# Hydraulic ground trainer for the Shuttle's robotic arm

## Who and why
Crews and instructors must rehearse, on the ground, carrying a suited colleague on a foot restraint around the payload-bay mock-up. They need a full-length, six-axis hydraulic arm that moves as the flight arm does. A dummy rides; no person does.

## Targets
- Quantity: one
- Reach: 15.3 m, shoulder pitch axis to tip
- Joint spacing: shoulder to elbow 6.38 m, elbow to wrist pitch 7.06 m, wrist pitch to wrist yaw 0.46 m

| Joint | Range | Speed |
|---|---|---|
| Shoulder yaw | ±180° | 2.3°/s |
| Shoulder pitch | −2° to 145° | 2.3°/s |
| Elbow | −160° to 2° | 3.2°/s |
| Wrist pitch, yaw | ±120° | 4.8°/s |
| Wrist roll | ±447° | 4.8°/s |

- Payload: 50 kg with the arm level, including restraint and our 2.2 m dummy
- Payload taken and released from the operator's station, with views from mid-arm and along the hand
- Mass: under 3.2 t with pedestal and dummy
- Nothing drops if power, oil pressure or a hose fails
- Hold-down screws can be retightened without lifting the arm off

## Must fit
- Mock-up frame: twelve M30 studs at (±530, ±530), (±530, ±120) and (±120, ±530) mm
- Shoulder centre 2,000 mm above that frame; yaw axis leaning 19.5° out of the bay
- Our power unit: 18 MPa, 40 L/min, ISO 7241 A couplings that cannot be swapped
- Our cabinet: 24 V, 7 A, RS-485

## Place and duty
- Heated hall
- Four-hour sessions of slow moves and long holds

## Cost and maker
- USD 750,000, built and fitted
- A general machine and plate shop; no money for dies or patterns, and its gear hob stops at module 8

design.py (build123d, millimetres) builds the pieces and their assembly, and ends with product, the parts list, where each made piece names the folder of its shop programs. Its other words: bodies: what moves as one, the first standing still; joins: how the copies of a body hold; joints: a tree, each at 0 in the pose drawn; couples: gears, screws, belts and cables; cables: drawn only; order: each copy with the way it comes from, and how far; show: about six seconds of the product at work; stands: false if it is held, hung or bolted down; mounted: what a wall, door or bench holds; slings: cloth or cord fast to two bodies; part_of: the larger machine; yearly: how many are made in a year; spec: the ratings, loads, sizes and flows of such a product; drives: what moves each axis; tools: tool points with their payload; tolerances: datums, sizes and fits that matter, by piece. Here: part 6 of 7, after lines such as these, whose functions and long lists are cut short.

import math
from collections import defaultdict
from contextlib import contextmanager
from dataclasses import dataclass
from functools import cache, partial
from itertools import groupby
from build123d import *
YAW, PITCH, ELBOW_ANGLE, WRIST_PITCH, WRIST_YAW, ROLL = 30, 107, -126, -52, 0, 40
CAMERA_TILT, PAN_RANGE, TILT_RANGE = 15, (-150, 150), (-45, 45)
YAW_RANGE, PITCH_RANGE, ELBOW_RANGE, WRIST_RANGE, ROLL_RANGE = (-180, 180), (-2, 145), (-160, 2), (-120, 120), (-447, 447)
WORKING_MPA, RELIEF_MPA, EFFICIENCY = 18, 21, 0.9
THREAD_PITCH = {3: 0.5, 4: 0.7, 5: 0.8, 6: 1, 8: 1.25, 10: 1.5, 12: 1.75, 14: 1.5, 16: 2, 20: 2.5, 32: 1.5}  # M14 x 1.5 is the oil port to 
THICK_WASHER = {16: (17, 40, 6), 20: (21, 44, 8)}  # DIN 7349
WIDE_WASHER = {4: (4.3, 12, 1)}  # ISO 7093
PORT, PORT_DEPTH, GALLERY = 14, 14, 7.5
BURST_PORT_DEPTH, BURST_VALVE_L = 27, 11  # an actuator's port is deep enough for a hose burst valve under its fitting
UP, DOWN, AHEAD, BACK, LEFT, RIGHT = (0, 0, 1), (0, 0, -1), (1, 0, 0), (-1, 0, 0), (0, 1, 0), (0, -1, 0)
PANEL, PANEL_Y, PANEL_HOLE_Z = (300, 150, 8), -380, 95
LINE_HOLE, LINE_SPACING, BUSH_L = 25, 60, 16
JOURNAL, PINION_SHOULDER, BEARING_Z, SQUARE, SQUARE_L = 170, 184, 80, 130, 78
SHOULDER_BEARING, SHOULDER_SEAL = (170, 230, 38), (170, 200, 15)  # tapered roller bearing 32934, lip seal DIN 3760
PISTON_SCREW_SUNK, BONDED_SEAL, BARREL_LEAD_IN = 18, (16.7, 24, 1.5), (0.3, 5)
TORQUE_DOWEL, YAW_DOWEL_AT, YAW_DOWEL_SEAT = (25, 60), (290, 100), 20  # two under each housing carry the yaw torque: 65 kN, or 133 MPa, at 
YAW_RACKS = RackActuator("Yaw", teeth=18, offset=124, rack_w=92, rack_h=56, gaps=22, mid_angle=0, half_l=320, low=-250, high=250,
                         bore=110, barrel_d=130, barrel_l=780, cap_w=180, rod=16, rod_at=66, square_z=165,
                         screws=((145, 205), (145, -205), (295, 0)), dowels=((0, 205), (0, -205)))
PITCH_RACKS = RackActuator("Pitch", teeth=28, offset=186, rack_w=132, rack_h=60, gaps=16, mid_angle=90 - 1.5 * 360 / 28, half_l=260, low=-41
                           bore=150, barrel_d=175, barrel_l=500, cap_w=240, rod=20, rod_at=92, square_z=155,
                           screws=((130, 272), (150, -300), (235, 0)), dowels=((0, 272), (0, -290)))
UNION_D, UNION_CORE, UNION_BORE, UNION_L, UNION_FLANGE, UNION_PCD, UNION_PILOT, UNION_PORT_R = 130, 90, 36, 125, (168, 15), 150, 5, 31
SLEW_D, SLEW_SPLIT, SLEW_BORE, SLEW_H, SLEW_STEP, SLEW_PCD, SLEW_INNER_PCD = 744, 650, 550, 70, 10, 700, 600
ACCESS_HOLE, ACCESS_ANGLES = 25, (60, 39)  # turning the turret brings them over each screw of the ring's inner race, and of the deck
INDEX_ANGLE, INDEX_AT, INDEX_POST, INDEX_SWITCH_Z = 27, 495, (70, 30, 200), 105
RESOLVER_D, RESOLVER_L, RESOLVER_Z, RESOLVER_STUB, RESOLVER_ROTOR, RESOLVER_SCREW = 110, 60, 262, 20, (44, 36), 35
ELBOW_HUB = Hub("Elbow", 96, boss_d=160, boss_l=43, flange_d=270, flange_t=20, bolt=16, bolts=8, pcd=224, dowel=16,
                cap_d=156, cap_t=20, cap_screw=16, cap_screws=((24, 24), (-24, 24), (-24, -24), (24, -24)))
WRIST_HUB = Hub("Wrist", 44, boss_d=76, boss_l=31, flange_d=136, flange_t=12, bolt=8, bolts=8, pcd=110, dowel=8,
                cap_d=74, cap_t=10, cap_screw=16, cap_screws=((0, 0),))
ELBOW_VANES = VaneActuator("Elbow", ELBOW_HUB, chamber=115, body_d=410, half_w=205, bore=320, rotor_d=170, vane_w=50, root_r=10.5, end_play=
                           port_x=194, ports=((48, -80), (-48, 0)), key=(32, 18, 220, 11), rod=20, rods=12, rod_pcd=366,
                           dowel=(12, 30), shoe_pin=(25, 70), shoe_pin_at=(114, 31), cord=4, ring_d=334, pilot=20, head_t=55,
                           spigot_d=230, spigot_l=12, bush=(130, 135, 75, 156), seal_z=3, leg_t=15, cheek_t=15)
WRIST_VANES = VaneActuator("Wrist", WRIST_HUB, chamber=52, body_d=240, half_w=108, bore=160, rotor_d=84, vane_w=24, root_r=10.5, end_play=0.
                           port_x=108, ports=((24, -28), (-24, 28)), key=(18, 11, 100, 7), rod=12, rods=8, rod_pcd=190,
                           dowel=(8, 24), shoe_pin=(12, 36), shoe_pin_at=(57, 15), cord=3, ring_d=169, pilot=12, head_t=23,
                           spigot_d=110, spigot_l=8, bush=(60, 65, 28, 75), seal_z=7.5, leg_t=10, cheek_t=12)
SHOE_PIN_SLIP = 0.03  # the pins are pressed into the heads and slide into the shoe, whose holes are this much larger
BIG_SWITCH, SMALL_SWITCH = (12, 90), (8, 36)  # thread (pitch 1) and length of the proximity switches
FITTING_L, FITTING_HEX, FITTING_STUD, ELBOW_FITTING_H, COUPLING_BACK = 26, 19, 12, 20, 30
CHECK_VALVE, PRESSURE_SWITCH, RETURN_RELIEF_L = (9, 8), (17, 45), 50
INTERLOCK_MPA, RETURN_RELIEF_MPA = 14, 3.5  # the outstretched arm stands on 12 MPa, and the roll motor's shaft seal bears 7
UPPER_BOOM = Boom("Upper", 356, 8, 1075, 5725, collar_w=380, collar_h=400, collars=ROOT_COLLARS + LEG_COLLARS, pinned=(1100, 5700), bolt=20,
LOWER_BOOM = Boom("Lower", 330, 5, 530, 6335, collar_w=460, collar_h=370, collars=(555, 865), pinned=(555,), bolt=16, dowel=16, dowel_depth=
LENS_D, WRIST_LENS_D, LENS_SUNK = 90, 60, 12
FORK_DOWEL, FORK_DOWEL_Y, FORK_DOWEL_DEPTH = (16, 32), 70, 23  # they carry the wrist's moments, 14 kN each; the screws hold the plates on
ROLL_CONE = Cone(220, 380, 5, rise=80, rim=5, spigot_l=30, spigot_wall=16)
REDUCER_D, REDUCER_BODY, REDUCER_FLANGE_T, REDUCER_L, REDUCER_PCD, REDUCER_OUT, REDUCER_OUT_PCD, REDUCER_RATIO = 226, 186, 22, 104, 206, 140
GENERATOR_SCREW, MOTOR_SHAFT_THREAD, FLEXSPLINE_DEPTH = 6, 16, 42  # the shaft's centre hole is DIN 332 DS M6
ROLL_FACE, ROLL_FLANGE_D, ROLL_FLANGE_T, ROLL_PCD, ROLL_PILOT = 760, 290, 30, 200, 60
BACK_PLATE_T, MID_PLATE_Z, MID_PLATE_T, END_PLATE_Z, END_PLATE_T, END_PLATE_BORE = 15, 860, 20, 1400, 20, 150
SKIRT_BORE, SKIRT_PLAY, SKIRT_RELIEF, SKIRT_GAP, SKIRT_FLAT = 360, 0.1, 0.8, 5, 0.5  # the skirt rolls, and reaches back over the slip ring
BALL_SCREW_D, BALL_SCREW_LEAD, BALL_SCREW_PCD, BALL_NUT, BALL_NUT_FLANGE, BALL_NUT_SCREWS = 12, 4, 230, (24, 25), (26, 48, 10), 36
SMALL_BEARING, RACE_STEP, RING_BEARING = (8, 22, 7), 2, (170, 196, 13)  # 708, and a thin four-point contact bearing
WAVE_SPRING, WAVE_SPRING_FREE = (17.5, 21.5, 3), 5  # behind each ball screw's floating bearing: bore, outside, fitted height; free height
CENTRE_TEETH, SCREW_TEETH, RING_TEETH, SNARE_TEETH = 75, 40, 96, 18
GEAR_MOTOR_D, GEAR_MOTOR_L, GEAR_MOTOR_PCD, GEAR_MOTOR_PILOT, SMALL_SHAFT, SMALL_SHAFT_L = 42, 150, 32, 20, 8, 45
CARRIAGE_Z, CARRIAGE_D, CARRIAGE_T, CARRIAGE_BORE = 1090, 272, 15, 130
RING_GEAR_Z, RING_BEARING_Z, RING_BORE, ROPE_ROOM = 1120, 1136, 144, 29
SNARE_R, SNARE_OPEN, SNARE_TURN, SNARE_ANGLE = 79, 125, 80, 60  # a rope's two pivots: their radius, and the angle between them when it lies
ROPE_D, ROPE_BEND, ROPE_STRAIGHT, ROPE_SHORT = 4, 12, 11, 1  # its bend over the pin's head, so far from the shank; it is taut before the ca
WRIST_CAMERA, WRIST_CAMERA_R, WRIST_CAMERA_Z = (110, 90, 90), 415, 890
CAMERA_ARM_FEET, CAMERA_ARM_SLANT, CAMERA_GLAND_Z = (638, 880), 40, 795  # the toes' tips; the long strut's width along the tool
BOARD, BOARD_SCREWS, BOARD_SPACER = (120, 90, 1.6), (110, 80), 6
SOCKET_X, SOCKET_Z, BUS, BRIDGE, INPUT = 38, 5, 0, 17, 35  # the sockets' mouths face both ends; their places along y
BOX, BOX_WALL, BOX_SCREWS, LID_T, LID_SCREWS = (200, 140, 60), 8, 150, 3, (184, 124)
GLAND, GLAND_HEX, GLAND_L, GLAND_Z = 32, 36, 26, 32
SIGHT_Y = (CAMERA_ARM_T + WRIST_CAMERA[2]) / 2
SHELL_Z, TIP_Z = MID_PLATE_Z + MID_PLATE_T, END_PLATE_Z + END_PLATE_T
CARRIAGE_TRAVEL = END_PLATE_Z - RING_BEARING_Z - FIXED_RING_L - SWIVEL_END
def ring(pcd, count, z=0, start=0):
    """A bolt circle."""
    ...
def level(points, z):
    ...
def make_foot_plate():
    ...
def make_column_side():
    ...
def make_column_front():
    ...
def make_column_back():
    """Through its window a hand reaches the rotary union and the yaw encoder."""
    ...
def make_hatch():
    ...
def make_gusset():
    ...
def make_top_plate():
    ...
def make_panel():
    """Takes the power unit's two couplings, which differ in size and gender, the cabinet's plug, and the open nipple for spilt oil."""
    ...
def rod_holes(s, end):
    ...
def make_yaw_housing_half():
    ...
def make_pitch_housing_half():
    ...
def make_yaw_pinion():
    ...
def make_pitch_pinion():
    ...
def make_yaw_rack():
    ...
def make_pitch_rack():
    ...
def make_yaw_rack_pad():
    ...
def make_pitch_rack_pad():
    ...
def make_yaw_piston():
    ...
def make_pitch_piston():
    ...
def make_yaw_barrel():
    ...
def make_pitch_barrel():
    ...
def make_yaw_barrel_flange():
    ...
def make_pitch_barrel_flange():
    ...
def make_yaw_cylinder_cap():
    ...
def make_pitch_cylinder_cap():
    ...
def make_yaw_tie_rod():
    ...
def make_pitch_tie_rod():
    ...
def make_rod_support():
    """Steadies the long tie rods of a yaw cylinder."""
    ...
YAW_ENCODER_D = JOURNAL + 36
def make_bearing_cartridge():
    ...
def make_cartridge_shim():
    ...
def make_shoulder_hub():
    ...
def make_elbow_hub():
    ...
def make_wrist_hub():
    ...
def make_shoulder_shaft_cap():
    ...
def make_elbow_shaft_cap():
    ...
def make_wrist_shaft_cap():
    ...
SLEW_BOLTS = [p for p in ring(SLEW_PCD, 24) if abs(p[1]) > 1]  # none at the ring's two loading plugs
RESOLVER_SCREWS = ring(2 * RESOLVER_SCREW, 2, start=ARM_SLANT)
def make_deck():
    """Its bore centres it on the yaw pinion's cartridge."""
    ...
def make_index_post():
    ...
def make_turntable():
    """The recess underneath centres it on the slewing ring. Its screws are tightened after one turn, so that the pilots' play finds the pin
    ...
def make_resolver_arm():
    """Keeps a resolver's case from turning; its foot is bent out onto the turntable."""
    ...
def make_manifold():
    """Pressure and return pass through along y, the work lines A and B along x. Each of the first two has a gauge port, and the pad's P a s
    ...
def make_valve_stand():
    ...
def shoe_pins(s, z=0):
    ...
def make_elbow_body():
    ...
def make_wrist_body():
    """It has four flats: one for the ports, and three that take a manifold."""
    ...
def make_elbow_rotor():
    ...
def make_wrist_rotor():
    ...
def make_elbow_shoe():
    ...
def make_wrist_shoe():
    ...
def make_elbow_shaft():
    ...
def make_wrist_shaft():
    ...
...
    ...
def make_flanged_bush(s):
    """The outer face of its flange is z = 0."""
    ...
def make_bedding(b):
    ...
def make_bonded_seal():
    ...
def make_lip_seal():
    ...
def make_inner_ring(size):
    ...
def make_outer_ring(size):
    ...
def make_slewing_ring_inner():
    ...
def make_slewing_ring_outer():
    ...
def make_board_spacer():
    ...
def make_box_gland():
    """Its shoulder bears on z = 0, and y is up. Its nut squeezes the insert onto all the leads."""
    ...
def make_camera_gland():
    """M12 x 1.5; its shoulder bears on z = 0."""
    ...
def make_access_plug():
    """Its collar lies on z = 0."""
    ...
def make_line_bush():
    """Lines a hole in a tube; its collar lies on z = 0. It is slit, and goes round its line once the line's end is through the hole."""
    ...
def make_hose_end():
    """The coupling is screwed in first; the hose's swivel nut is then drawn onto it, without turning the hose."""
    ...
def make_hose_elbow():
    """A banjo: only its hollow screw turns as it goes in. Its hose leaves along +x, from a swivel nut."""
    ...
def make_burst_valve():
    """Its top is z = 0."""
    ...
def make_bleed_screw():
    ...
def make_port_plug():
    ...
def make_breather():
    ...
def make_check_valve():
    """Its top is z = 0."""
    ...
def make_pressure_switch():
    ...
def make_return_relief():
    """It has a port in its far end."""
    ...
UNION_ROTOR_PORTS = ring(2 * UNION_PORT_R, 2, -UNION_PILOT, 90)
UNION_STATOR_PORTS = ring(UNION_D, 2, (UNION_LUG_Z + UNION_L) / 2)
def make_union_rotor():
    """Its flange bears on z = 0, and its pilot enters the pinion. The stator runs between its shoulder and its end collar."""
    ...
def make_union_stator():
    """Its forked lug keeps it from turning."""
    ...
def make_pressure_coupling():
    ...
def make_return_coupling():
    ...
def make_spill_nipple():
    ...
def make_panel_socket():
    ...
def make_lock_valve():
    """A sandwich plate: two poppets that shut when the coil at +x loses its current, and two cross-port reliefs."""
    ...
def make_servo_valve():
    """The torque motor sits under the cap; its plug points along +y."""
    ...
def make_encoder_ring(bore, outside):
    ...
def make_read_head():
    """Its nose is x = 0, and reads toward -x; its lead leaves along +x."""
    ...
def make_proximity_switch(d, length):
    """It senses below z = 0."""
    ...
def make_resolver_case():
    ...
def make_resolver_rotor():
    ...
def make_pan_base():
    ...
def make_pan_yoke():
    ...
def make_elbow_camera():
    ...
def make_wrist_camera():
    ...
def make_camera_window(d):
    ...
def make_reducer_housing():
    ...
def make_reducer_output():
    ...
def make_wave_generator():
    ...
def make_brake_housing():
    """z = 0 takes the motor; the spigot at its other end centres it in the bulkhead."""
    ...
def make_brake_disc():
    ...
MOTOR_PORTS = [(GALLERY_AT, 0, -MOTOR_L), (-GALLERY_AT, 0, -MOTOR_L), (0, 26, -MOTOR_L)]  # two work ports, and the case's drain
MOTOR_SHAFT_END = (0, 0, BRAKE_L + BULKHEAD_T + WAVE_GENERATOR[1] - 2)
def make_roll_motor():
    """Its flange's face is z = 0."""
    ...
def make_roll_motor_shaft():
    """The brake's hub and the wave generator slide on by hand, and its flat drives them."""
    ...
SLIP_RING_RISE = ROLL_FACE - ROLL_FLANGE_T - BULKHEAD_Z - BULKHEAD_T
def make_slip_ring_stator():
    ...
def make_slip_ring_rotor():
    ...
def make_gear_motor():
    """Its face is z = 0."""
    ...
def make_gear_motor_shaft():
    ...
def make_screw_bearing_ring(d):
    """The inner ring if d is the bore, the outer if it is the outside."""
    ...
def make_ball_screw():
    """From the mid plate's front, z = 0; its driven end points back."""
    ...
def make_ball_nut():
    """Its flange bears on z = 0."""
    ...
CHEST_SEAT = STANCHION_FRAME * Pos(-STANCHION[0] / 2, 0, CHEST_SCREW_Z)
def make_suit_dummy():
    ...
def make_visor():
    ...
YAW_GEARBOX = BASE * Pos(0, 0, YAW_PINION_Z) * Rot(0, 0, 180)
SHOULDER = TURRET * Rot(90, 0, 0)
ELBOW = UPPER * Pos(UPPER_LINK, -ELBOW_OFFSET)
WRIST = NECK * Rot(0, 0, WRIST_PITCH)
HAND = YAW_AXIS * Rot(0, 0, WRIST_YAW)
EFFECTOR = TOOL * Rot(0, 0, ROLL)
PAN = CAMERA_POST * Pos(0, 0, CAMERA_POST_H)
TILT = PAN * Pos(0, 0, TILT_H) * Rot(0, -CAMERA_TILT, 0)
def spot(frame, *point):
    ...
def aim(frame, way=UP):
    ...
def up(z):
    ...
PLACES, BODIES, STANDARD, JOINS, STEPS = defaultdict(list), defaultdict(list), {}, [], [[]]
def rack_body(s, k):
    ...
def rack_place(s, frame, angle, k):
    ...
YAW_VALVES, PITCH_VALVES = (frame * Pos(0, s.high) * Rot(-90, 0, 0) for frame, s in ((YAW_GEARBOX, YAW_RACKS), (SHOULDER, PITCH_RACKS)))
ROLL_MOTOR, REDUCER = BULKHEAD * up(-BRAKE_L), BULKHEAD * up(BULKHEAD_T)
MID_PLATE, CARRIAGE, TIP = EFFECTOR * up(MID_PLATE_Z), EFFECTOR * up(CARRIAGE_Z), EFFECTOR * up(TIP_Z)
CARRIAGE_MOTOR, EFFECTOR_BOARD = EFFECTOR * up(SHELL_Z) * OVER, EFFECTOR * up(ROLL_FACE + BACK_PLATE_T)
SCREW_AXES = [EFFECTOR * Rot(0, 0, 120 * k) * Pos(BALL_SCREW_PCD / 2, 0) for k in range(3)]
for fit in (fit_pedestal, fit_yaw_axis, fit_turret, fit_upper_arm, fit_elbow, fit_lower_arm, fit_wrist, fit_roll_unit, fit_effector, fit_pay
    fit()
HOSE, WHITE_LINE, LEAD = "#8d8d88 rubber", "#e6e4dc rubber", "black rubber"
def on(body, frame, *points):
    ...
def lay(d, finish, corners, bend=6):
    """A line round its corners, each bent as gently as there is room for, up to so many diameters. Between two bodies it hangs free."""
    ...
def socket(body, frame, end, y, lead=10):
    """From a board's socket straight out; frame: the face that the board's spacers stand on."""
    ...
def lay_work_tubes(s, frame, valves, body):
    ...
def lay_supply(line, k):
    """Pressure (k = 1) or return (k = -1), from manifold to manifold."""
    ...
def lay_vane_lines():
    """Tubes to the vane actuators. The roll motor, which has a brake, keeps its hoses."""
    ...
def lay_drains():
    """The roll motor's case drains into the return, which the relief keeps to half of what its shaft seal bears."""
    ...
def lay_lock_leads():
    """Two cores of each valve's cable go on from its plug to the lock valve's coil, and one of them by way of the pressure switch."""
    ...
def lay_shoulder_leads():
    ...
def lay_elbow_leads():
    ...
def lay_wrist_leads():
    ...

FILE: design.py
def lay_effector_leads():
    board_lead, floor = partial(socket, "tool", EFFECTOR_BOARD), ROLL_FACE + BACK_PLATE_T

    def through_way(k):
        x, y = MID_PLATE_WAY[0] + 4 * (1 if k < 2 else -1), 4 * (1 if k % 2 else -1)
        return on("tool", EFFECTOR, (x, y, floor + 50), (x, y, SHELL_Z + 40))

    def to_rotor(y, top):
        return on("tool", EFFECTOR, *((ROLL_CABLE[0], ROLL_CABLE[1] + y, z) for z in (top, ROLL_FACE - ROLL_FLANGE_T)))

    def from_camera(side):
        """Down beside the arm, through the gland, and over the board."""
        out, z = -WRIST_CAMERA_R, CAMERA_GLAND_Z + 1.5 * side
        return on("tool", EFFECTOR, *((out + 1.5 * side, SIGHT_Y, q) for q in (WRIST_CAMERA_Z - WRIST_CAMERA[0] / 2, z)), (-300, SIGHT_Y, z), (-245, 0, z), (-160, 0, z),
                  (-135, -45, floor + 45 + 1.5 * side), (60, -45, floor + 45 + 1.5 * side))

    lay(7, LEAD, board_lead(1, BUS, 40) + to_rotor(2.5, floor + 60))
    lay(2.8, LEAD, from_camera(1) + to_rotor(-4, floor + 45))
    lay(2.8, LEAD, from_camera(-1) + board_lead(1, -BRIDGE, 50)[::-1])
    lay(5, LEAD, board_lead(-1, -BRIDGE, 55) + through_way(0) + on("tool", EFFECTOR, (-80, -20, SHELL_Z + GEAR_MOTOR_L + 30), (0, 0, SHELL_Z + GEAR_MOTOR_L + 30), (0, 0, SHELL_Z + GEAR_MOTOR_L)))
    ends = [(tuple(SNARE_MOTOR.position), CARRIAGE_Z - GEAR_MOTOR_L), *((p, RING_GEAR_Z - 1 - SMALL_SWITCH[1]) for p in SNARE_SWITCHES)]
    for k, y, bight, ((px, py, _), z) in zip((1, 3, 2), (BRIDGE, INPUT, -INPUT), ((-60, 60), (-70, 75), (-20, -60)), ends):
        fall = Vector(bight[0] + 40, bight[1], 900)
        loop = on("tool", EFFECTOR, (*bight, 1050), (fall.X, fall.Y, 1050), fall, fall + (Vector(px, py, fall.Z) - fall) * 0.4)  # slack for the carriage's travel
        lay(5 if k == 1 else 3, LEAD, board_lead(-1, y, 55 if k == 1 else 70) + through_way(k) + loop + on("carriage", EFFECTOR, (px, py, 925), (px, py, z)))
    for (x, y, _), side in zip(PAYLOAD_SWITCHES, (1, -1)):
        lay(3, LEAD, board_lead(1, side * INPUT, 20) + on("tool", EFFECTOR, (58, side * 70, floor + 30), (x, y, floor + 30), (x, y, TIP_Z - 1 - SMALL_SWITCH[1])))


for s, frame, valves, body in ((YAW_RACKS, YAW_GEARBOX, YAW_VALVES, "base"), (PITCH_RACKS, SHOULDER, PITCH_VALVES, "turret")):
    lay_work_tubes(s, frame, valves, body)
lay_supply("P", 1)
lay_supply("T", -1)
for lay_lines in (lay_vane_lines, lay_drains, lay_lock_leads, lay_shoulder_leads, lay_elbow_leads, lay_wrist_leads, lay_effector_leads):
    lay_lines()


# ======================================================================== The list of pieces
STEEL, ALLOY_STEEL, MEDIUM_STEEL, STAINLESS = "structural steel S355", "alloy steel 42CrMo4", "steel C45", "stainless steel 304"
ALUMINIUM, HARD_ALUMINIUM, SHEET_ALUMINIUM = "aluminium 6061-T6", "aluminium 7075-T6", "aluminium 5052-H32"
WHITE, GREY = "white paint", "dark grey paint"

MADE = {
    (STEEL, GREY): "Foot plate, Column side, Column front, Column back, Gusset, Top plate, Panel",
    (STEEL, WHITE): "Yaw barrel, Pitch barrel",
    (ALLOY_STEEL, "steel"): "Yaw pinion, Pitch pinion, Yaw rack, Pitch rack, Elbow shaft, Wrist shaft, Elbow rotor, Wrist rotor",
    (ALLOY_STEEL, "blackened steel"): "Ring swivel, Lid swivel",
    (ALLOY_STEEL, "zinc steel"): "Yaw tie rod, Pitch tie rod, Elbow tie rod, Wrist tie rod, Shell tie rod",
    (MEDIUM_STEEL, WHITE): "Shoulder hub, Elbow hub, Wrist hub",
    (MEDIUM_STEEL, "blackened steel"): "Centre gear, Screw gear, Snare pinion",
    (STAINLESS, "stainless steel"): "Cartridge shim, Generator sleeve, Generator cap, Grapple pin",
    ("phosphor bronze", "bronze"): "Yaw rack pad, Pitch rack pad",
    ("cast iron", "cast iron"): "Yaw piston, Pitch piston",
    (HARD_ALUMINIUM, WHITE): "Bearing cartridge, Elbow body, Wrist body, Elbow head, Wrist head, Elbow shaft cap, Wrist shaft cap",
    (HARD_ALUMINIUM, "aluminium"): "Elbow shoe, Wrist shoe, Turning ring",
    (SHEET_ALUMINIUM, WHITE): "Resolver arm, Elbow tray, Upper cover, Lower cover, Lower entry plate, Box lid",
    (SHEET_ALUMINIUM, GREY): "Hatch, Entry plate",
    ("acetal (POM)", "black plastic"): "Hose grip, Elbow lead grip, Pitch lead grip, Yaw line grip",
    (ALUMINIUM, WHITE): """Yaw housing half, Pitch housing half, Yaw barrel flange, Pitch barrel flange, Yaw cylinder cap, Pitch cylinder cap, Rod support,
        Deck, Turntable, Shoulder shaft cap, Manifold, Valve stand, Upper collar, Lower collar, Upper boom, Lower boom,
        Root cheek, Line clamp, Elbow leg, Elbow cheek, Camera deck, Neck fork, Yaw fork, Fork block, Wrist leg, Cross block, Neck cone, Roll cone,
        Roll drum, Skirt, Camera arm, Mid plate, Post pad, Post, Post cap, Stub, Restraint plate, Stanchion, Junction box, Box saddle""",
    (ALUMINIUM, "aluminium"): "Tray spacer, Short grip spacer, Long grip spacer, Bulkhead, Roll flange, Back plate, Carriage, Ring spacer, Stop post, Fixed ring, Grapple cam",
    (ALUMINIUM, GREY): "Camera post, End plate, Grapple plate, Target plate, Target rod",
    (ALUMINIUM, "#d8892b paint"): "Index post",
    (ALUMINIUM, "brass"): "Shell",
    ("FR4", "green"): "Joint board",
}


def thread(male, d, start, end, pitch=None):
    return {"male": male, "d": d, "pitch": pitch or THREAD_PITCH[d], "from": list(start), "to": list(end)}


def tapped(way, points, m, depth, pitch=None):
    return [thread(False, m, p, Vector(p) - Vector(way) * depth, pitch) for p in points]


def stud(d, z0, z1, pitch=None):
    return [thread(True, d, (0, 0, z0), (0, 0, z1), pitch)]


def bought(name, finish, material, grams, threads=None, **more):
    return {"bought": name, "finish": finish, "material": material, "grams": grams, **({"threads": threads} if threads else {}), **more}


def both_rings(piece, name, grams):
    return {f"{piece} {part} ring": bought(name, "steel", "steel", round(grams / 2)) for part in ("inner", "outer")}


def rod_threads(m, length, first, last):
    return stud(m, 0, first) + stud(m, length, length - last)


PORT_STUD, PANEL_STUD = stud(PORT, 0, -FITTING_STUD), stud(20, 0, -PANEL[2] - 6)
SLEWING_RING = "crossed roller slewing ring 550 x 744 x 80, sealed"
RESOLVER = "hollow shaft resolver with 16 bit converter, 5 V, RS-485"
PAN_TILT = "television camera in a pan and tilt head, 24 V 20 W, with worm gear motors"
WRIST_TV = "television camera 24 V 4 W"
STRAIN_WAVE = f"strain wave reducer, size 58, {REDUCER_RATIO}:1, 690 N m, with crossed roller bearing"
BRAKE = "spring-applied disc brake 20 N m, released by 24 V 20 W"
ROTARY_UNION = f"rotary union, 2 passages DN 8, 21 MPa, with a through bore of {UNION_BORE} mm"
PISTON_MOTOR = "hydraulic piston motor 5 cm3, 21 MPa, with a shaft seal for 7 MPa in its case"
SLIP_RING_UNIT = "through-bore slip ring, 6 ways of 5 A and one coaxial, with multi-turn absolute encoder"
GEAR_MOTOR = "DC gear motor 42 mm, 24 V 36 W, 6 N m at 32 rpm, keyed shaft, with a spring-applied brake that holds 22 N m and a multi-turn absolute encoder"
BALL_SCREW = f"ball screw {BALL_SCREW_D} x {BALL_SCREW_LEAD} with flanged nut, ends machined"
DUMMY = "space suit training dummy"
SERVO = "two-stage servo valve, ISO 10372 size 04, 21 MPa, {} L/min, 200 ohm 15 mA coil"
BURST_VALVE = "screw-in hose burst valve M14 x 1.5, 35 MPa, shuts at {} L/min"
RACKS, VANES = (YAW_RACKS, PITCH_RACKS), (ELBOW_VANES, WRIST_VANES)
BOUGHT = {
    "Anchor bolt": bought("anchor stud M30 with washer and nut", "zinc steel", "steel", 600),
    "Pressure coupling": bought("bulkhead quick coupling ISO 7241 A, socket half, DN 10, M20", "zinc steel", "steel", 220, PANEL_STUD),
    "Return coupling": bought("bulkhead quick coupling ISO 7241 A, plug half, DN 12.5, M20", "zinc steel", "steel", 150, PANEL_STUD),
    "Spill nipple": bought("open bulkhead hose nipple, DN 8, M20", "zinc steel", "steel", 100, PANEL_STUD),
    "Panel socket": bought("keyed panel socket, 4 poles and 2 coaxial, 24 V 10 A, M20", "nickel", "brass", 90, PANEL_STUD),
    "Hose end": bought("stud coupling M14 x 1.5 to ISO 9974, with 24 degree cone and the nut of its hose or tube, ISO 8434-1", "zinc steel", "steel", 70, PORT_STUD),
    "Hose elbow": bought("banjo coupling M14 x 1.5 to ISO 9974, with 24 degree cone and the nut of its hose or tube, ISO 8434-1", "zinc steel", "steel", 120, PORT_STUD),
    **{f"{size} burst valve": bought(BURST_VALVE.format(flow), "steel", "steel", 10, stud(PORT, 0, -BURST_VALVE_L)) for size, flow in (("Large", 12), ("Small", 4))},
    "Check valve": bought(f"drop-in disc check valve for a seat of {CHECK_VALVE[0]} mm, 35 MPa, opens at 0.05 MPa", "steel", "steel", 3),
    "Pressure switch": bought(f"piston pressure switch M14 x 1.5, 35 MPa, 24 V 2 A, closed above {INTERLOCK_MPA} MPa", "zinc steel", "steel", 70, PORT_STUD),
    "Return relief": bought(f"in-line relief valve M14 x 1.5, 40 L/min, opens at {RETURN_RELIEF_MPA} MPa", "zinc steel", "steel", 110,
                            PORT_STUD + tapped(UP, [(0, 0, RETURN_RELIEF_L)], PORT, PORT_DEPTH)),
    "Bleed screw": bought("bleed valve M14 x 1.5, ISO 9974, 35 MPa", "zinc steel", "steel", 35, PORT_STUD),
    "Port plug": bought("port plug M14 x 1.5, ISO 9974", "zinc steel", "steel", 20, PORT_STUD),
    "Breather": bought("breather plug with check valve M14 x 1.5, ISO 9974", "zinc steel", "steel", 30, PORT_STUD),
    "Union stator": bought(ROTARY_UNION, "aluminium", "aluminium", 2000, [t for p in UNION_STATOR_PORTS for t in tapped(Vector(*p[:2]).normalized(), [p], PORT, PORT_DEPTH)]),
    "Union rotor": bought(ROTARY_UNION, "steel", "steel", 6500, tapped(DOWN, UNION_ROTOR_PORTS, PORT, PORT_DEPTH)),
    "Lock valve": bought("sandwich lock valve, solenoid poppets 24 V 8 W, shut without current, with cross-port reliefs, ISO 10372 size 04, 21 MPa", "aluminium", "aluminium", 1000),
    "Servo valve": bought(SERVO.format(19), "black paint", "aluminium", 1000),
    "Small servo valve": bought(SERVO.format(2), "black paint", "aluminium", 1000),
    "White servo valve": bought(SERVO.format(2) + ", white", WHITE, "aluminium", 1000),
    **both_rings("Shoulder bearing", "tapered roller bearing 32934, 170 x 230 x 38", 4500),
    **both_rings("Ring bearing", "thin section four-point contact bearing 170 x 196 x 13", 540),
    **both_rings("Screw bearing", "angular contact ball bearing 708, 8 x 22 x 7", 12),
    **{f"{s.name} bush": bought("flanged plain bearing, steel-backed PTFE, 140 MPa, {} x {} x {}, flange {}".format(*s.bush), "bronze", "steel", grams) for s, grams in zip(VANES, (680, 125))},
    **{f"Thick washer M{m}": bought("washer DIN 7349, {} x {} x {}".format(*THICK_WASHER[m]), "zinc steel", "steel", grams) for m, grams in ((16, 48), (20, 74))},
    "Wide washer M4": bought("washer ISO 7093, {} x {} x {}".format(*WIDE_WASHER[4]), "zinc steel", "steel", 0.8),
    **{f"Hard dowel {d}x{length}": bought(f"hardened dowel pin ISO 8734 A, {d} m6 x {length}", "steel", "steel", round(d * d * length / 162))
       for d, length in (TORQUE_DOWEL, FORK_DOWEL, *(s.shoe_pin for s in VANES))},
    "Wave spring": bought("crest-to-crest wave spring {} x {}, {} high and fitted at {}, 60 N".format(*WAVE_SPRING[:2], WAVE_SPRING_FREE, WAVE_SPRING[2]), "steel", "spring steel", 1),
    **{f"{s.name} piston seal": bought(f"piston seal ISO 7425-1 for a bore of {s.bore}, PTFE slipper on an NBR ring, 40 MPa", "black rubber", "rubber NBR", grams) for s, grams in zip(RACKS, (22, 30))},
    **{f"{s.name} guide ring": bought(f"guide tape 9.5 x 1.5, bronze-filled PTFE, cut for a bore of {s.bore}", "#5a4632 plastic", "PTFE", grams, flexible=True) for s, grams in zip(RACKS, (15, 20))},
    "Bonded seal": bought("bonded seal for M16, {} x {} x {}, steel with NBR lip".format(*BONDED_SEAL), "zinc steel", "steel", 2),
    "Lip seal": bought("radial shaft seal DIN 3760, 170 x 200 x 15, NBR", "black rubber", "rubber NBR", 180),
    "Slewing ring inner": bought(SLEWING_RING, "steel", "steel", 45000),
    "Slewing ring outer": bought(SLEWING_RING, "steel", "steel", 50000, tapped(UP, level(SLEW_BOLTS, SLEW_STEP + SLEW_H), 20, 44)),
    **{f"{s.name} key": bought("parallel key DIN 6885 A {} x {} x {}".format(*s.key), "steel", "steel", grams) for s, grams in ((ELBOW_VANES, 960), (WRIST_VANES, 150))},
    **{f"{s.name} {seal} seal": bought(name, "black rubber", "rubber NBR", round(grams * s.bore / ELBOW_VANES.bore)) for s in VANES for seal, name, grams in (
        ("vane", "sealing strip {} x {}, PTFE on NBR, 35 MPa, mitred to a U".format(*s.strip), 24),
        ("shoe", "sealing strip {} x {}, PTFE on NBR, 35 MPa, mitred to a frame".format(*s.strip), 40),
        ("hub", f"rotary face seal {s.rotor_d}, PTFE on NBR, 35 MPa", 18),
        ("corner", f"L-section seal for a bore of {s.bore}, PTFE on NBR, 35 MPa", 24),
        ("shaft", f"rotary rod seal ISO 7425-2 for a shaft of {s.shaft_d}, PTFE slipper on an NBR ring, 30 MPa", 10))},
    **{f"{b.name} bedding": bought("pourable epoxy grout", "#8d8d88 plastic", "epoxy", grams) for b, grams in ((UPPER_BOOM, 135), (LOWER_BOOM, 125))},
    "Snare rope": bought(f"stainless wire rope {ROPE_D} mm, 7 x 19, with two swaged forks and their pins, {rope_line().length - ROPE_SHORT:.0f} between centres", "steel", "wire rope", 35),
    "Yaw encoder ring": bought(f"magnetic scale ring {JOURNAL} x {YAW_ENCODER_D}", "blackened steel", "steel", 400),
    **{f"{s.name} encoder ring": bought(f"magnetic scale ring {s.hub.boss_d} x {vane_encoder_d(s)}", "blackened steel", "steel", grams) for s, grams in ((ELBOW_VANES, 850), (WRIST_VANES, 200))},
    "Read head": bought("read head of an absolute ring encoder, 18 bits, 5 V, RS-485", "black plastic", "plastic", 15),
    "Resolver case": bought(RESOLVER, "#6b4a2b paint", "aluminium", 1300, tapped(UP, level(RESOLVER_SCREWS, RESOLVER_L), 5, 12)),
    "Resolver rotor": bought(RESOLVER, "steel", "steel", 300),
    "Index switch": bought("inductive proximity switch M12 x 1, 24 V, 4 mm on any metal", "nickel", "brass", 50, stud(BIG_SWITCH[0], 0, BIG_SWITCH[1], 1)),
    "Limit switch": bought("inductive proximity switch M8 x 1, 24 V, 2 mm on any metal", "nickel", "brass", 12, stud(SMALL_SWITCH[0], 0, SMALL_SWITCH[1], 1)),
    "Pan base": bought(PAN_TILT, "black paint", "aluminium", 1200, stud(16, 0, -24)),
    "Pan yoke": bought(PAN_TILT, "black paint", "aluminium", 1100),
    "Elbow camera": bought(PAN_TILT, WHITE, "aluminium", 4500),
    "Elbow camera window": bought(PAN_TILT, "#101418 plastic", "glass", 90),
    "Wrist camera": bought(WRIST_TV, "black paint", "aluminium", 700, tapped(DOWN, level(WRIST_CAMERA_SCREWS, -WRIST_CAMERA[2] / 2), 6, 13)),
    "Wrist camera window": bought(WRIST_TV, "#101418 plastic", "glass", 40),
    "Reducer housing": bought(STRAIN_WAVE, "steel", "steel", 7400),
    "Reducer output": bought(STRAIN_WAVE, "steel", "steel", 6700, tapped(UP, ring(REDUCER_OUT_PCD, 8, REDUCER_L), 16, 26)),
    "Wave generator": bought(STRAIN_WAVE, "steel", "steel", 500),
    "Brake housing": bought(BRAKE, "black paint", "steel", 2600),
    "Brake disc": bought(BRAKE, "steel", "steel", 400),
    "Roll motor": bought(PISTON_MOTOR, "black paint", "cast iron", 4400, tapped(DOWN, MOTOR_PORTS, PORT, PORT_DEPTH)),
    "Roll motor shaft": bought(PISTON_MOTOR, "steel", "steel", 300, tapped(UP, [MOTOR_SHAFT_END], GENERATOR_SCREW, MOTOR_SHAFT_THREAD)),
    "Slip ring stator": bought(SLIP_RING_UNIT, "aluminium", "aluminium", 2600, tapped(DOWN, SLIP_RING_SCREWS, 5, 14)),
    "Slip ring rotor": bought(SLIP_RING_UNIT, "aluminium", "aluminium", 1800, tapped(UP, level(SLIP_RING_DRIVERS, SLIP_RING_RISE), 5, 14)),
    "Gear motor": bought(GEAR_MOTOR, "steel", "steel", 950, tapped(UP, GEAR_MOTOR_SCREWS, 4, 12)),
    "Gear motor shaft": bought(GEAR_MOTOR, "steel", "steel", 55),
    "Ball screw": bought(BALL_SCREW, "steel", "steel", 430),
    "Ball nut": bought(BALL_SCREW, "steel", "steel", 110),
    "Board spacer": bought(f"nylon spacer 3.2 x 6 x {BOARD_SPACER}", "white plastic", "PA6", 0.2),
    "Box gland": bought(f"cable gland M{GLAND} x 1.5 with a slit insert for five leads, and plugs for spare holes", "black plastic", "PA6", 30, stud(GLAND, 0, -BOX_WALL)),
    "Access plug": bought(f"rubber blanking plug with a collar, for a hole of {ACCESS_HOLE} mm", "black rubber", "rubber NBR", 12),
    "Line bush": bought(f"slit rubber bush with a collar, for a hole of {LINE_HOLE} mm", "black rubber", "rubber NBR", 5),
    "Suit dummy": bought(DUMMY, "#eeeae0 plastic", "glass fibre laminate", 28000,
                         tapped(DOWN, level(BOOT_HOLES, 0), 10, 25) + tapped(Plane(CHEST_SEAT).x_dir, [CHEST_SEAT.position], 8, 25)),
    "Visor": bought(DUMMY, "#14181e plastic", "PC", 600),
}
PIECES = {name.strip(): {"folder": name.strip().lower().replace(" ", "_"), "material": material, "finish": finish}
          for (material, finish), names in MADE.items() for name in names.split(",")}
for s in RACKS:
    PIECES[f"{s.name} tie rod"]["threads"] = rod_threads(s.rod, s.rod_l, 2 * s.rod + 4, 2 * s.rod)
    PIECES[f"{s.name} housing half"]["threads"] = [t for end in (1, -1) for t in tapped((end, 0, 0), rod_holes(s, end), s.rod, 2 * s.rod + 2)]
for s in VANES:
    PIECES[f"{s.name} tie rod"]["threads"] = rod_threads(s.rod, s.rod_l, 2 * s.rod, 2 * s.rod)
PIECES["Shell tie rod"]["threads"] = rod_threads(8, SHELL_ROD_L, 20, 24)
PIECES["End plate"]["threads"] = tapped(UP, level(SHELL_RODS, END_PLATE_T), 8, END_PLATE_T) + tapped(UP, [(x, -y, END_PLATE_T) for x, y, _ in PAYLOAD_SWITCHES], 8, END_PLATE_T, 1)
PIECES["Carriage"]["threads"] = tapped(UP, level(SNARE_SWITCHES, CARRIAGE_T), 8, CARRIAGE_T, 1)
PIECES["Skirt"]["threads"] = tapped(BACK, [CAMERA_GLAND], 12, (ROLL_CONE.big_d - SKIRT_BORE) / 2, 1.5)
PIECES["Index post"]["threads"] = tapped(AHEAD, [(INDEX_POST[0] / 2, 0, INDEX_SWITCH_Z)], 12, INDEX_POST[0], 1)

# Where a dowel's hole passes through one of two pieces, both are bolted up and reamed as one, and then stay a pair
REAMED_TOGETHER = [
    ["Shoulder hub", "Turntable"], ["Shoulder hub", "Root cheek"], ["Elbow hub", "Elbow cheek"], ["Wrist hub", "Neck fork"], ["Wrist hub", "Yaw fork"],
    ["Root cheek", "Upper collar"], ["Elbow leg", "Upper collar"], ["Elbow cheek", "Lower collar"], ["Upper collar", "Upper boom"], ["Lower collar", "Lower boom"],
    ["Neck fork", "Fork block"], ["Yaw fork", "Fork block"], ["Wrist leg", "Cross block"], *([f"{s.name} barrel flange", f"{s.name} housing half"] for s in RACKS),
]
SHOE_PIN_POSITION = 0.03  # the zone of their holes, which are blind in head and shoe


def shoe_pin_holes(points, d):
    return {"features": [{"at": list(p), "d": d, "size": "H7", "position": SHOE_PIN_POSITION} for p in points]}


CLOSE_HOLES = {
    **{f"{s.name} head": shoe_pin_holes(shoe_pins(s, s.shoe_pin[1] / 4), s.shoe_pin[0]) for s in VANES},
    **{f"{s.name} shoe": shoe_pin_holes([p for end in (1, -1) for p in shoe_pins(s, end * (s.chamber - s.shoe_pin[1] / 4))], s.shoe_pin[0] + SHOE_PIN_SLIP) for s in VANES},
}


# ======================================================================== Axes and drives
def hinge(name, on, moves, frame, span=None, posed=0, way=UP):
    return {"name": name, "type": "hinge", "on": on, "moves": moves, "at": spot(frame, 0, 0, 0), "axis": aim(frame, way),
            **({"range": [end - posed for end in span]} if span else {})}


def slide(name, on, moves, frame, way, span):
    return {"name": name, "type": "slide", "on": on, "moves": moves, "at": spot(frame, 0, 0, 0), "axis": aim(frame, way), "range": span}


def drive(joint, fixed, moving, rated, peak, speed, brake=False):
    """The shoulder, elbow and wrist actuators have no brake: they stand on oil that lock valves and hose burst valves trap. The camera's worms lock themselves."""
    return {"joint": joint, "by": [fixed, moving], "rated": rated, "peak": peak, "speed": speed, "brake": brake}


def couple(follows, driver, ratio, *between, **more):
    return {"follows": follows, "drive": driver, "ratio": ratio, "between": list(between), **more}


JOINTS = [
    hinge("shoulder yaw", "base", "turret", YAW_GEARBOX, YAW_RANGE, YAW),
    hinge("yaw pinion", "base", "yaw pinion", YAW_GEARBOX),
    hinge("shoulder pitch", "turret", "upper arm", SHOULDER, PITCH_RANGE, PITCH),
    hinge("elbow", "upper arm", "lower arm", ELBOW, ELBOW_RANGE, ELBOW_ANGLE),
    hinge("wrist pitch", "lower arm", "wrist", WRIST, WRIST_RANGE, WRIST_PITCH),
    hinge("wrist yaw", "wrist", "hand", HAND, WRIST_RANGE, WRIST_YAW),
    hinge("wrist roll", "hand", "tool", REDUCER, ROLL_RANGE, ROLL),
    hinge("roll rotor", "hand", "roll rotor", ROLL_MOTOR),
    hinge("camera pan", "lower arm", "camera yoke", PAN, PAN_RANGE),
    hinge("camera tilt", "camera yoke", "camera", TILT, TILT_RANGE, CAMERA_TILT, RIGHT),
    slide("carriage", "tool", "carriage", CARRIAGE, UP, [0, CARRIAGE_TRAVEL]),
    *[hinge(f"ball screw {k + 1}", "tool", f"ball screw {k + 1}", axis * up(SHELL_Z)) for k, axis in enumerate(SCREW_AXES)],
    hinge("centre gear", "tool", "centre gear", MID_PLATE),
    hinge("snare", "carriage", "snare ring", EFFECTOR * up(RING_BEARING_Z), (0, SNARE_TURN)),
    hinge("snare pinion", "carriage", "snare pinion", CARRIAGE * SNARE_MOTOR),
    *[{**hinge(f"{piece.lower()} {k + 1}", on, f"{piece.lower()} {k + 1}", place), "holds_by": "load"}  # each turns the way its rope pulls
      for piece, on in (("Lid swivel", "carriage"), ("Ring swivel", "snare ring")) for k, place in enumerate(PLACES[piece])],
]
COUPLES = [
    couple("yaw pinion", "shoulder yaw", 1, "Yaw pinion-1", "Shoulder hub-1"),  # no gear, but a square that slides in its hub, so that only the slewing ring carries the arm
    couple("roll rotor", "wrist roll", -REDUCER_RATIO, "Wave generator-1", "Reducer output-1", unit=True),
    *[couple(f"ball screw {k}", "carriage", -360 / BALL_SCREW_LEAD, f"Ball screw-{k}", f"Ball nut-{k}", unit=True) for k in (1, 2, 3)],
    couple("centre gear", "ball screw 1", -SCREW_TEETH / CENTRE_TEETH, "Centre gear-1", "Screw gear-1"),
    couple("snare pinion", "snare", -RING_TEETH / SNARE_TEETH, "Snare pinion-1", "Turning ring-1"),
]
for s, frame, joint, on, span, posed in ((YAW_RACKS, YAW_GEARBOX, "yaw pinion", "base", YAW_RANGE, YAW), (PITCH_RACKS, SHOULDER, "shoulder pitch", "turret", PITCH_RANGE, PITCH)):
    for k in (0, 1):
        rate = math.radians(s.pitch_r)
        JOINTS.append(slide(rack_body(s, k), on, rack_body(s, k), rack_place(s, frame, posed, k), BACK, [rate * (end - posed) for end in span]))
        COUPLES.append(couple(rack_body(s, k), joint, rate, f"{s.name} rack-{k + 1}", f"{s.name} pinion-1"))
DRIVES = [
    *[drive(joint, fixed, moving, s.torque(WORKING_MPA), s.torque(RELIEF_MPA), speed) for joint, s, fixed, moving, speed in (
        ("shoulder yaw", YAW_RACKS, "Yaw barrel-1", "Yaw piston-1", 2.3),
        ("shoulder pitch", PITCH_RACKS, "Pitch barrel-1", "Pitch piston-1", 2.3),
        ("elbow", ELBOW_VANES, "Elbow body-1", "Elbow rotor-1", 3.2),
        ("wrist pitch", WRIST_VANES, "Wrist body-1", "Wrist rotor-1", 4.8),
        ("wrist yaw", WRIST_VANES, "Wrist body-2", "Wrist rotor-2", 4.8))],
    drive("wrist roll", "Roll motor-1", "Roll motor shaft-1", 690, 1050, 4.8, brake=True),  # the reducer's rating; the motor's 15 N m at relief pressure, through 70%
    drive("carriage", "Gear motor-1", "Gear motor shaft-1", 4200, 5600, 4, brake=True),  # 6 N m, and 8 at the bridge's current limit, through 85%
    drive("snare", "Gear motor-2", "Gear motor shaft-2", 29, 38, 36, brake=True),  # it closes on a loose pin; its brake's 117 N m then hold the 55 that the ropes ask at the carriage's peak
    drive("camera pan", "Pan base-1", "Pan yoke-1", 12, 20, 12),
    drive("camera tilt", "Pan yoke-1", "Elbow camera-1", 12, 20, 12),
]

if __name__ == "__main__":
    assembly = Compound(children=[
        *[place * make_foot_plate() for place in PLACES["Foot plate"]],  # Foot plate
        *[place * make_column_side() for place in PLACES["Column side"]],  # Column side
        *[place * make_column_front() for place in PLACES["Column front"]],  # Column front
        *[place * make_column_back() for place in PLACES["Column back"]],  # Column back
        *[place * make_gusset() for place in PLACES["Gusset"]],  # Gusset
        *[place * make_top_plate() for place in PLACES["Top plate"]],  # Top plate
        *[place * make_panel() for place in PLACES["Panel"]],  # Panel
        *[place * make_yaw_housing_half() for place in PLACES["Yaw housing half"]],  # Yaw housing half
        *[place * make_yaw_rack_pad() for place in PLACES["Yaw rack pad"]],  # Yaw rack pad
        *[place * make_yaw_rack() for place in PLACES["Yaw rack"]],  # Yaw rack
        *[place * make_yaw_pinion() for place in PLACES["Yaw pinion"]],  # Yaw pinion
        *[place * make_cartridge_shim() for place in PLACES["Cartridge shim"]],  # Cartridge shim
        *[place * make_bearing_cartridge() for place in PLACES["Bearing cartridge"]],  # Bearing cartridge
        *[place * make_yaw_barrel_flange() for place in PLACES["Yaw barrel flange"]],  # Yaw barrel flange
        *[place * make_yaw_piston() for place in PLACES["Yaw piston"]],  # Yaw piston
        *[place * make_yaw_tie_rod() for place in PLACES["Yaw tie rod"]],  # Yaw tie rod
        *[place * make_yaw_barrel() for place in PLACES["Yaw barrel"]],  # Yaw barrel
        *[place * make_rod_support() for place in PLACES["Rod support"]],  # Rod support
        *[place * make_yaw_cylinder_cap() for place in PLACES["Yaw cylinder cap"]],  # Yaw cylinder cap
        *[place * make_manifold() for place in PLACES["Manifold"]],  # Manifold
        *[place * make_deck() for place in PLACES["Deck"]],  # Deck
        *[place * make_index_post() for place in PLACES["Index post"]],  # Index post
        *[place * make_hatch() for place in PLACES["Hatch"]],  # Hatch
        *[place * make_turntable() for place in PLACES["Turntable"]],  # Turntable
        *[place * make_shoulder_hub() for place in PLACES["Shoulder hub"]],  # Shoulder hub
        *[place * make_pitch_housing_half() for place in PLACES["Pitch housing half"]],  # Pitch housing half
        *[place * make_pitch_rack_pad() for place in PLACES["Pitch rack pad"]],  # Pitch rack pad
        *[place * make_pitch_rack() for place in PLACES["Pitch rack"]],  # Pitch rack
        *[place * make_pitch_pinion() for place in PLACES["Pitch pinion"]],  # Pitch pinion
        *[place * make_pitch_barrel_flange() for place in PLACES["Pitch barrel flange"]],  # Pitch barrel flange
        *[place * make_pitch_piston() for place in PLACES["Pitch piston"]],  # Pitch piston
        *[place * make_pitch_tie_rod() for place in PLACES["Pitch tie rod"]],  # Pitch tie rod
        *[place * make_pitch_barrel() for place in PLACES["Pitch barrel"]],  # Pitch barrel
        *[place * make_pitch_cylinder_cap() for place in PLACES["Pitch cylinder cap"]],  # Pitch cylinder cap
        *[place * make_junction_box() for place in PLACES["Junction box"]],  # Junction box
        *[place * make_joint_board() for place in PLACES["Joint board"]],  # Joint board
        *[place * make_box_lid() for place in PLACES["Box lid"]],  # Box lid
        *[place * make_root_cheek() for place in PLACES["Root cheek"]],  # Root cheek
        *[place * make_line_clamp() for place in PLACES["Line clamp"]],  # Line clamp
        *[place * make_hose_grip() for place in PLACES["Hose grip"]],  # Hose grip
        *[place * make_elbow_lead_grip() for place in PLACES["Elbow lead grip"]],  # Elbow lead grip
        *[place * make_pitch_lead_grip() for place in PLACES["Pitch lead grip"]],  # Pitch lead grip
        *[place * make_yaw_line_grip() for place in PLACES["Yaw line grip"]],  # Yaw line grip
        *[place * make_short_grip_spacer() for place in PLACES["Short grip spacer"]],  # Short grip spacer
        *[place * make_long_grip_spacer() for place in PLACES["Long grip spacer"]],  # Long grip spacer
        *[place * make_shoulder_shaft_cap() for place in PLACES["Shoulder shaft cap"]],  # Shoulder shaft cap
        *[place * make_resolver_arm() for place in PLACES["Resolver arm"]],  # Resolver arm
        *[place * make_upper_boom() for place in PLACES["Upper boom"]],  # Upper boom
        *[place * make_upper_collar() for place in PLACES["Upper collar"]],  # Upper collar
        *[place * make_entry_plate() for place in PLACES["Entry plate"]],  # Entry plate
        *[place * make_lower_entry_plate() for place in PLACES["Lower entry plate"]],  # Lower entry plate
        *[place * make_elbow_shaft() for place in PLACES["Elbow shaft"]],  # Elbow shaft
        *[place * make_elbow_rotor() for place in PLACES["Elbow rotor"]],  # Elbow rotor
        *[place * make_elbow_body() for place in PLACES["Elbow body"]],  # Elbow body
        *[place * make_elbow_shoe() for place in PLACES["Elbow shoe"]],  # Elbow shoe
        *[place * make_elbow_head() for place in PLACES["Elbow head"]],  # Elbow head
        *[place * make_elbow_leg() for place in PLACES["Elbow leg"]],  # Elbow leg
        *[place * make_elbow_tie_rod() for place in PLACES["Elbow tie rod"]],  # Elbow tie rod
        *[place * make_tray_spacer() for place in PLACES["Tray spacer"]],  # Tray spacer
        *[place * make_elbow_tray() for place in PLACES["Elbow tray"]],  # Elbow tray
        *[place * make_upper_cover() for place in PLACES["Upper cover"]],  # Upper cover
        *[place * make_elbow_cheek() for place in PLACES["Elbow cheek"]],  # Elbow cheek
        *[place * make_elbow_hub() for place in PLACES["Elbow hub"]],  # Elbow hub

        *[place * make_elbow_shaft_cap() for place in PLACES["Elbow shaft cap"]],  # Elbow shaft cap
        *[place * make_lower_boom() for place in PLACES["Lower boom"]],  # Lower boom
        *[place * make_lower_collar() for place in PLACES["Lower collar"]],  # Lower collar
        *[place * make_lower_cover() for place in PLACES["Lower cover"]],  # Lower cover
        *[place * make_camera_deck() for place in PLACES["Camera deck"]],  # Camera deck
        *[place * make_camera_post() for place in PLACES["Camera post"]],  # Camera post
        *[place * make_neck_cone() for place in PLACES["Neck cone"]],  # Neck cone
        *[place * make_fork_block() for place in PLACES["Fork block"]],  # Fork block
        *[place * make_box_saddle() for place in PLACES["Box saddle"]],  # Box saddle
        *[place * make_wrist_shaft() for place in PLACES["Wrist shaft"]],  # Wrist shaft
        *[place * make_wrist_rotor() for place in PLACES["Wrist rotor"]],  # Wrist rotor
        *[place * make_wrist_body() for place in PLACES["Wrist body"]],  # Wrist body
        *[place * make_wrist_shoe() for place in PLACES["Wrist shoe"]],  # Wrist shoe
        *[place * make_wrist_head() for place in PLACES["Wrist head"]],  # Wrist head
        *[place * make_wrist_leg() for place in PLACES["Wrist leg"]],  # Wrist leg
        *[place * make_wrist_tie_rod() for place in PLACES["Wrist tie rod"]],  # Wrist tie rod
        *[place * make_cross_block() for place in PLACES["Cross block"]],  # Cross block
        *[place * make_valve_stand() for place in PLACES["Valve stand"]],  # Valve stand
        *[place * make_neck_fork() for place in PLACES["Neck fork"]],  # Neck fork
        *[place * make_wrist_hub() for place in PLACES["Wrist hub"]],  # Wrist hub
        *[place * make_wrist_shaft_cap() for place in PLACES["Wrist shaft cap"]],  # Wrist shaft cap
        *[place * make_yaw_fork() for place in PLACES["Yaw fork"]],  # Yaw fork
        *[place * make_roll_cone() for place in PLACES["Roll cone"]],  # Roll cone
        *[place * make_roll_drum() for place in PLACES["Roll drum"]],  # Roll drum
        *[place * make_bulkhead() for place in PLACES["Bulkhead"]],  # Bulkhead
        *[place * make_generator_sleeve() for place in PLACES["Generator sleeve"]],  # Generator sleeve
        *[place * make_generator_cap() for place in PLACES["Generator cap"]],  # Generator cap
        *[place * make_roll_flange() for place in PLACES["Roll flange"]],  # Roll flange
        *[place * make_camera_arm() for place in PLACES["Camera arm"]],  # Camera arm
        *[place * make_back_plate() for place in PLACES["Back plate"]],  # Back plate
        *[place * make_skirt() for place in PLACES["Skirt"]],  # Skirt
        *[place * make_mid_plate() for place in PLACES["Mid plate"]],  # Mid plate
        *[place * make_carriage() for place in PLACES["Carriage"]],  # Carriage
        *[place * make_snare_pinion() for place in PLACES["Snare pinion"]],  # Snare pinion
        *[place * make_ring_spacer() for place in PLACES["Ring spacer"]],  # Ring spacer
        *[place * make_stop_post() for place in PLACES["Stop post"]],  # Stop post
        *[place * make_fixed_ring() for place in PLACES["Fixed ring"]],  # Fixed ring
        *[place * make_turning_ring() for place in PLACES["Turning ring"]],  # Turning ring
        *[place * make_ring_swivel() for place in PLACES["Ring swivel"]],  # Ring swivel
        *[place * make_lid_swivel() for place in PLACES["Lid swivel"]],  # Lid swivel
        *[place * make_centre_gear() for place in PLACES["Centre gear"]],  # Centre gear
        *[place * make_screw_gear() for place in PLACES["Screw gear"]],  # Screw gear
        *[place * make_shell() for place in PLACES["Shell"]],  # Shell
        *[place * make_end_plate() for place in PLACES["End plate"]],  # End plate
        *[place * make_shell_tie_rod() for place in PLACES["Shell tie rod"]],  # Shell tie rod
        *[place * make_grapple_plate() for place in PLACES["Grapple plate"]],  # Grapple plate
        *[place * make_grapple_pin() for place in PLACES["Grapple pin"]],  # Grapple pin
        *[place * make_grapple_cam() for place in PLACES["Grapple cam"]],  # Grapple cam
        *[place * make_target_plate() for place in PLACES["Target plate"]],  # Target plate
        *[place * make_target_rod() for place in PLACES["Target rod"]],  # Target rod
        *[place * make_post_pad() for place in PLACES["Post pad"]],  # Post pad
        *[place * make_post() for place in PLACES["Post"]],  # Post
        *[place * make_post_cap() for place in PLACES["Post cap"]],  # Post cap
        *[place * make_stub() for place in PLACES["Stub"]],  # Stub
        *[place * make_restraint_plate() for place in PLACES["Restraint plate"]],  # Restraint plate
        *[place * make_stanchion() for place in PLACES["Stanchion"]],  # Stanchion
        *[place * make_line_bush() for place in PLACES["Line bush"]],  # Line bush
        *[place * make_anchor_bolt() for place in PLACES["Anchor bolt"]],  # Anchor bolt
        *[place * make_pressure_coupling() for place in PLACES["Pressure coupling"]],  # Pressure coupling
        *[place * make_return_coupling() for place in PLACES["Return coupling"]],  # Return coupling
        *[place * make_spill_nipple() for place in PLACES["Spill nipple"]],  # Spill nipple
        *[place * make_panel_socket() for place in PLACES["Panel socket"]],  # Panel socket
        *[place * make_port_plug() for place in PLACES["Port plug"]],  # Port plug
        *[place * make_breather() for place in PLACES["Breather"]],  # Breather
        *[place * make_check_valve() for place in PLACES["Check valve"]],  # Check valve
        *[place * make_pressure_switch() for place in PLACES["Pressure switch"]],  # Pressure switch
        *[place * make_return_relief() for place in PLACES["Return relief"]],  # Return relief
        *[place * make_inner_ring(SHOULDER_BEARING) for place in PLACES["Shoulder bearing inner ring"]],  # Shoulder bearing inner ring
        *[place * make_outer_ring(SHOULDER_BEARING) for place in PLACES["Shoulder bearing outer ring"]],  # Shoulder bearing outer ring
        *[place * make_lip_seal() for place in PLACES["Lip seal"]],  # Lip seal
        *[place * make_encoder_ring(JOURNAL, YAW_ENCODER_D) for place in PLACES["Yaw encoder ring"]],  # Yaw encoder ring
        *[place * make_read_head() for place in PLACES["Read head"]],  # Read head
        *[place * make_union_stator() for place in PLACES["Union stator"]],  # Union stator
        *[place * make_union_rotor() for place in PLACES["Union rotor"]],  # Union rotor
        *[place * make_hose_end() for place in PLACES["Hose end"]],  # Hose end
        *[place * make_hose_elbow() for place in PLACES["Hose elbow"]],  # Hose elbow
        *[place * make_bonded_seal() for place in PLACES["Bonded seal"]],  # Bonded seal
        *[place * make_piston_seal(YAW_RACKS) for place in PLACES["Yaw piston seal"]],  # Yaw piston seal
        *[place * make_guide_ring(YAW_RACKS) for place in PLACES["Yaw guide ring"]],  # Yaw guide ring
        *[place * make_piston_seal(PITCH_RACKS) for place in PLACES["Pitch piston seal"]],  # Pitch piston seal
        *[place * make_guide_ring(PITCH_RACKS) for place in PLACES["Pitch guide ring"]],  # Pitch guide ring
        *[place * make_burst_valve() for place in PLACES["Large burst valve"]],  # Large burst valve
        *[place * make_burst_valve() for place in PLACES["Small burst valve"]],  # Small burst valve
        *[place * make_bleed_screw() for place in PLACES["Bleed screw"]],  # Bleed screw
        *[place * make_bedding(UPPER_BOOM) for place in PLACES["Upper bedding"]],  # Upper bedding
        *[place * make_bedding(LOWER_BOOM) for place in PLACES["Lower bedding"]],  # Lower bedding
        *[place * make_lock_valve() for place in PLACES["Lock valve"]],  # Lock valve
        *[place * make_servo_valve() for place in PLACES["Servo valve"]],  # Servo valve
        *[place * make_slewing_ring_inner() for place in PLACES["Slewing ring inner"]],  # Slewing ring inner
        *[place * make_slewing_ring_outer() for place in PLACES["Slewing ring outer"]],  # Slewing ring outer
        *[place * make_proximity_switch(*BIG_SWITCH) for place in PLACES["Index switch"]],  # Index switch
        *[place * make_box_gland() for place in PLACES["Box gland"]],  # Box gland
        *[place * make_access_plug() for place in PLACES["Access plug"]],  # Access plug
        *[place * make_camera_gland() for place in PLACES["Camera gland M12"]],  # Camera gland M12
        *[place * make_board_spacer() for place in PLACES["Board spacer"]],  # Board spacer
        *[place * make_resolver_case() for place in PLACES["Resolver case"]],  # Resolver case
        *[place * make_resolver_rotor() for place in PLACES["Resolver rotor"]],  # Resolver rotor
        *[place * make_key(ELBOW_VANES) for place in PLACES["Elbow key"]],  # Elbow key
        *[place * make_flanged_bush(ELBOW_VANES) for place in PLACES["Elbow bush"]],  # Elbow bush
        *[place * make_vane_seal(ELBOW_VANES) for place in PLACES["Elbow vane seal"]],  # Elbow vane seal
        *[place * make_shoe_seal(ELBOW_VANES) for place in PLACES["Elbow shoe seal"]],  # Elbow shoe seal
        *[place * make_hub_seal(ELBOW_VANES) for place in PLACES["Elbow hub seal"]],  # Elbow hub seal
        *[place * make_corner_seal(ELBOW_VANES) for place in PLACES["Elbow corner seal"]],  # Elbow corner seal
        *[place * make_shaft_seal(ELBOW_VANES) for place in PLACES["Elbow shaft seal"]],  # Elbow shaft seal
        *[place * make_encoder_ring(ELBOW_HUB.boss_d, vane_encoder_d(ELBOW_VANES)) for place in PLACES["Elbow encoder ring"]],  # Elbow encoder ring
        *[place * make_pan_base() for place in PLACES["Pan base"]],  # Pan base
        *[place * make_pan_yoke() for place in PLACES["Pan yoke"]],  # Pan yoke
        *[place * make_elbow_camera() for place in PLACES["Elbow camera"]],  # Elbow camera
        *[place * make_camera_window(LENS_D) for place in PLACES["Elbow camera window"]],  # Elbow camera window
        *[place * make_key(WRIST_VANES) for place in PLACES["Wrist key"]],  # Wrist key
        *[place * make_flanged_bush(WRIST_VANES) for place in PLACES["Wrist bush"]],  # Wrist bush
        *[place * make_vane_seal(WRIST_VANES) for place in PLACES["Wrist vane seal"]],  # Wrist vane seal
        *[place * make_shoe_seal(WRIST_VANES) for place in PLACES["Wrist shoe seal"]],  # Wrist shoe seal
        *[place * make_hub_seal(WRIST_VANES) for place in PLACES["Wrist hub seal"]],  # Wrist hub seal
        *[place * make_corner_seal(WRIST_VANES) for place in PLACES["Wrist corner seal"]],  # Wrist corner seal
        *[place * make_shaft_seal(WRIST_VANES) for place in PLACES["Wrist shaft seal"]],  # Wrist shaft seal
        *[place * make_servo_valve() for place in PLACES["White servo valve"]],  # White servo valve
        *[place * make_servo_valve() for place in PLACES["Small servo valve"]],  # Small servo valve
        *[place * make_encoder_ring(WRIST_HUB.boss_d, vane_encoder_d(WRIST_VANES)) for place in PLACES["Wrist encoder ring"]],  # Wrist encoder ring
        *[place * make_reducer_housing() for place in PLACES["Reducer housing"]],  # Reducer housing
        *[place * make_reducer_output() for place in PLACES["Reducer output"]],  # Reducer output
        *[place * make_wave_generator() for place in PLACES["Wave generator"]],  # Wave generator
        *[place * make_brake_housing() for place in PLACES["Brake housing"]],  # Brake housing
        *[place * make_brake_disc() for place in PLACES["Brake disc"]],  # Brake disc
        *[place * make_roll_motor() for place in PLACES["Roll motor"]],  # Roll motor
        *[place * make_roll_motor_shaft() for place in PLACES["Roll motor shaft"]],  # Roll motor shaft
        *[place * make_slip_ring_stator() for place in PLACES["Slip ring stator"]],  # Slip ring stator
        *[place * make_slip_ring_rotor() for place in PLACES["Slip ring rotor"]],  # Slip ring rotor
        *[place * make_wrist_camera() for place in PLACES["Wrist camera"]],  # Wrist camera
        *[place * make_camera_window(WRIST_LENS_D) for place in PLACES["Wrist camera window"]],  # Wrist camera window
        *[place * make_gear_motor() for place in PLACES["Gear motor"]],  # Gear motor
        *[place * make_gear_motor_shaft() for place in PLACES["Gear motor shaft"]],  # Gear motor shaft
        *[place * make_screw_bearing_ring(SMALL_BEARING[0]) for place in PLACES["Screw bearing inner ring"]],  # Screw bearing inner ring
        *[place * make_screw_bearing_ring(SMALL_BEARING[1]) for place in PLACES["Screw bearing outer ring"]],  # Screw bearing outer ring
        *[place * make_proximity_switch(*SMALL_SWITCH) for place in PLACES["Limit switch"]],  # Limit switch
        *[place * make_inner_ring(RING_BEARING) for place in PLACES["Ring bearing inner ring"]],  # Ring bearing inner ring
        *[place * make_outer_ring(RING_BEARING) for place in PLACES["Ring bearing outer ring"]],  # Ring bearing outer ring
        *[place * make_ball_nut() for place in PLACES["Ball nut"]],  # Ball nut
        *[place * make_ball_screw() for place in PLACES["Ball screw"]],  # Ball screw
        *[place * make_snare_rope() for place in PLACES["Snare rope"]],  # Snare rope
        *[place * make_e_clip() for place in PLACES["E-clip 6"]],  # E-clip 6
        *[place * make_washer(WAVE_SPRING) for place in PLACES["Wave spring"]],  # Wave spring
        *[place * make_suit_dummy() for place in PLACES["Suit dummy"]],  # Suit dummy
        *[place * make_visor() for place in PLACES["Visor"]],  # Visor
        *[place * make_washer(THICK_WASHER[16]) for place in PLACES["Thick washer M16"]],  # Thick washer M16
        *[place * make_washer(THICK_WASHER[20]) for place in PLACES["Thick washer M20"]],  # Thick washer M20
        *[place * make_washer(WIDE_WASHER[4]) for place in PLACES["Wide washer M4"]],  # Wide washer M4
        *[place * make_button_screw(4, 12) for place in PLACES["Button screw M4x12"]],  # Button screw M4x12
        *[place * make_button_screw(6, 10) for place in PLACES["Button screw M6x10"]],  # Button screw M6x10
        *[place * make_button_screw(6, 16) for place in PLACES["Button screw M6x16"]],  # Button screw M6x16
        *[place * make_button_screw(6, 20) for place in PLACES["Button screw M6x20"]],  # Button screw M6x20
        *[place * make_button_screw(10, 20) for place in PLACES["Button screw M10x20"]],  # Button screw M10x20
        *[place * make_dowel(8, 24) for place in PLACES["Dowel 8x24"]],  # Dowel 8x24
        *[place * make_dowel(10, 30) for place in PLACES["Dowel 10x30"]],  # Dowel 10x30
        *[place * make_dowel(12, 30) for place in PLACES["Dowel 12x30"]],  # Dowel 12x30
        *[place * make_dowel(12, 70) for place in PLACES["Dowel 12x70"]],  # Dowel 12x70
        *[place * make_dowel(16, 35) for place in PLACES["Dowel 16x35"]],  # Dowel 16x35
        *[place * make_dowel(16, 50) for place in PLACES["Dowel 16x50"]],  # Dowel 16x50
        *[place * make_dowel(25, 40) for place in PLACES["Dowel 25x40"]],  # Dowel 25x40
        *[place * make_dowel(25, 45) for place in PLACES["Dowel 25x45"]],  # Dowel 25x45
        *[place * make_hard_dowel(*WRIST_VANES.shoe_pin) for place in PLACES["Hard dowel 12x36"]],  # Hard dowel 12x36
        *[place * make_hard_dowel(*FORK_DOWEL) for place in PLACES["Hard dowel 16x32"]],  # Hard dowel 16x32
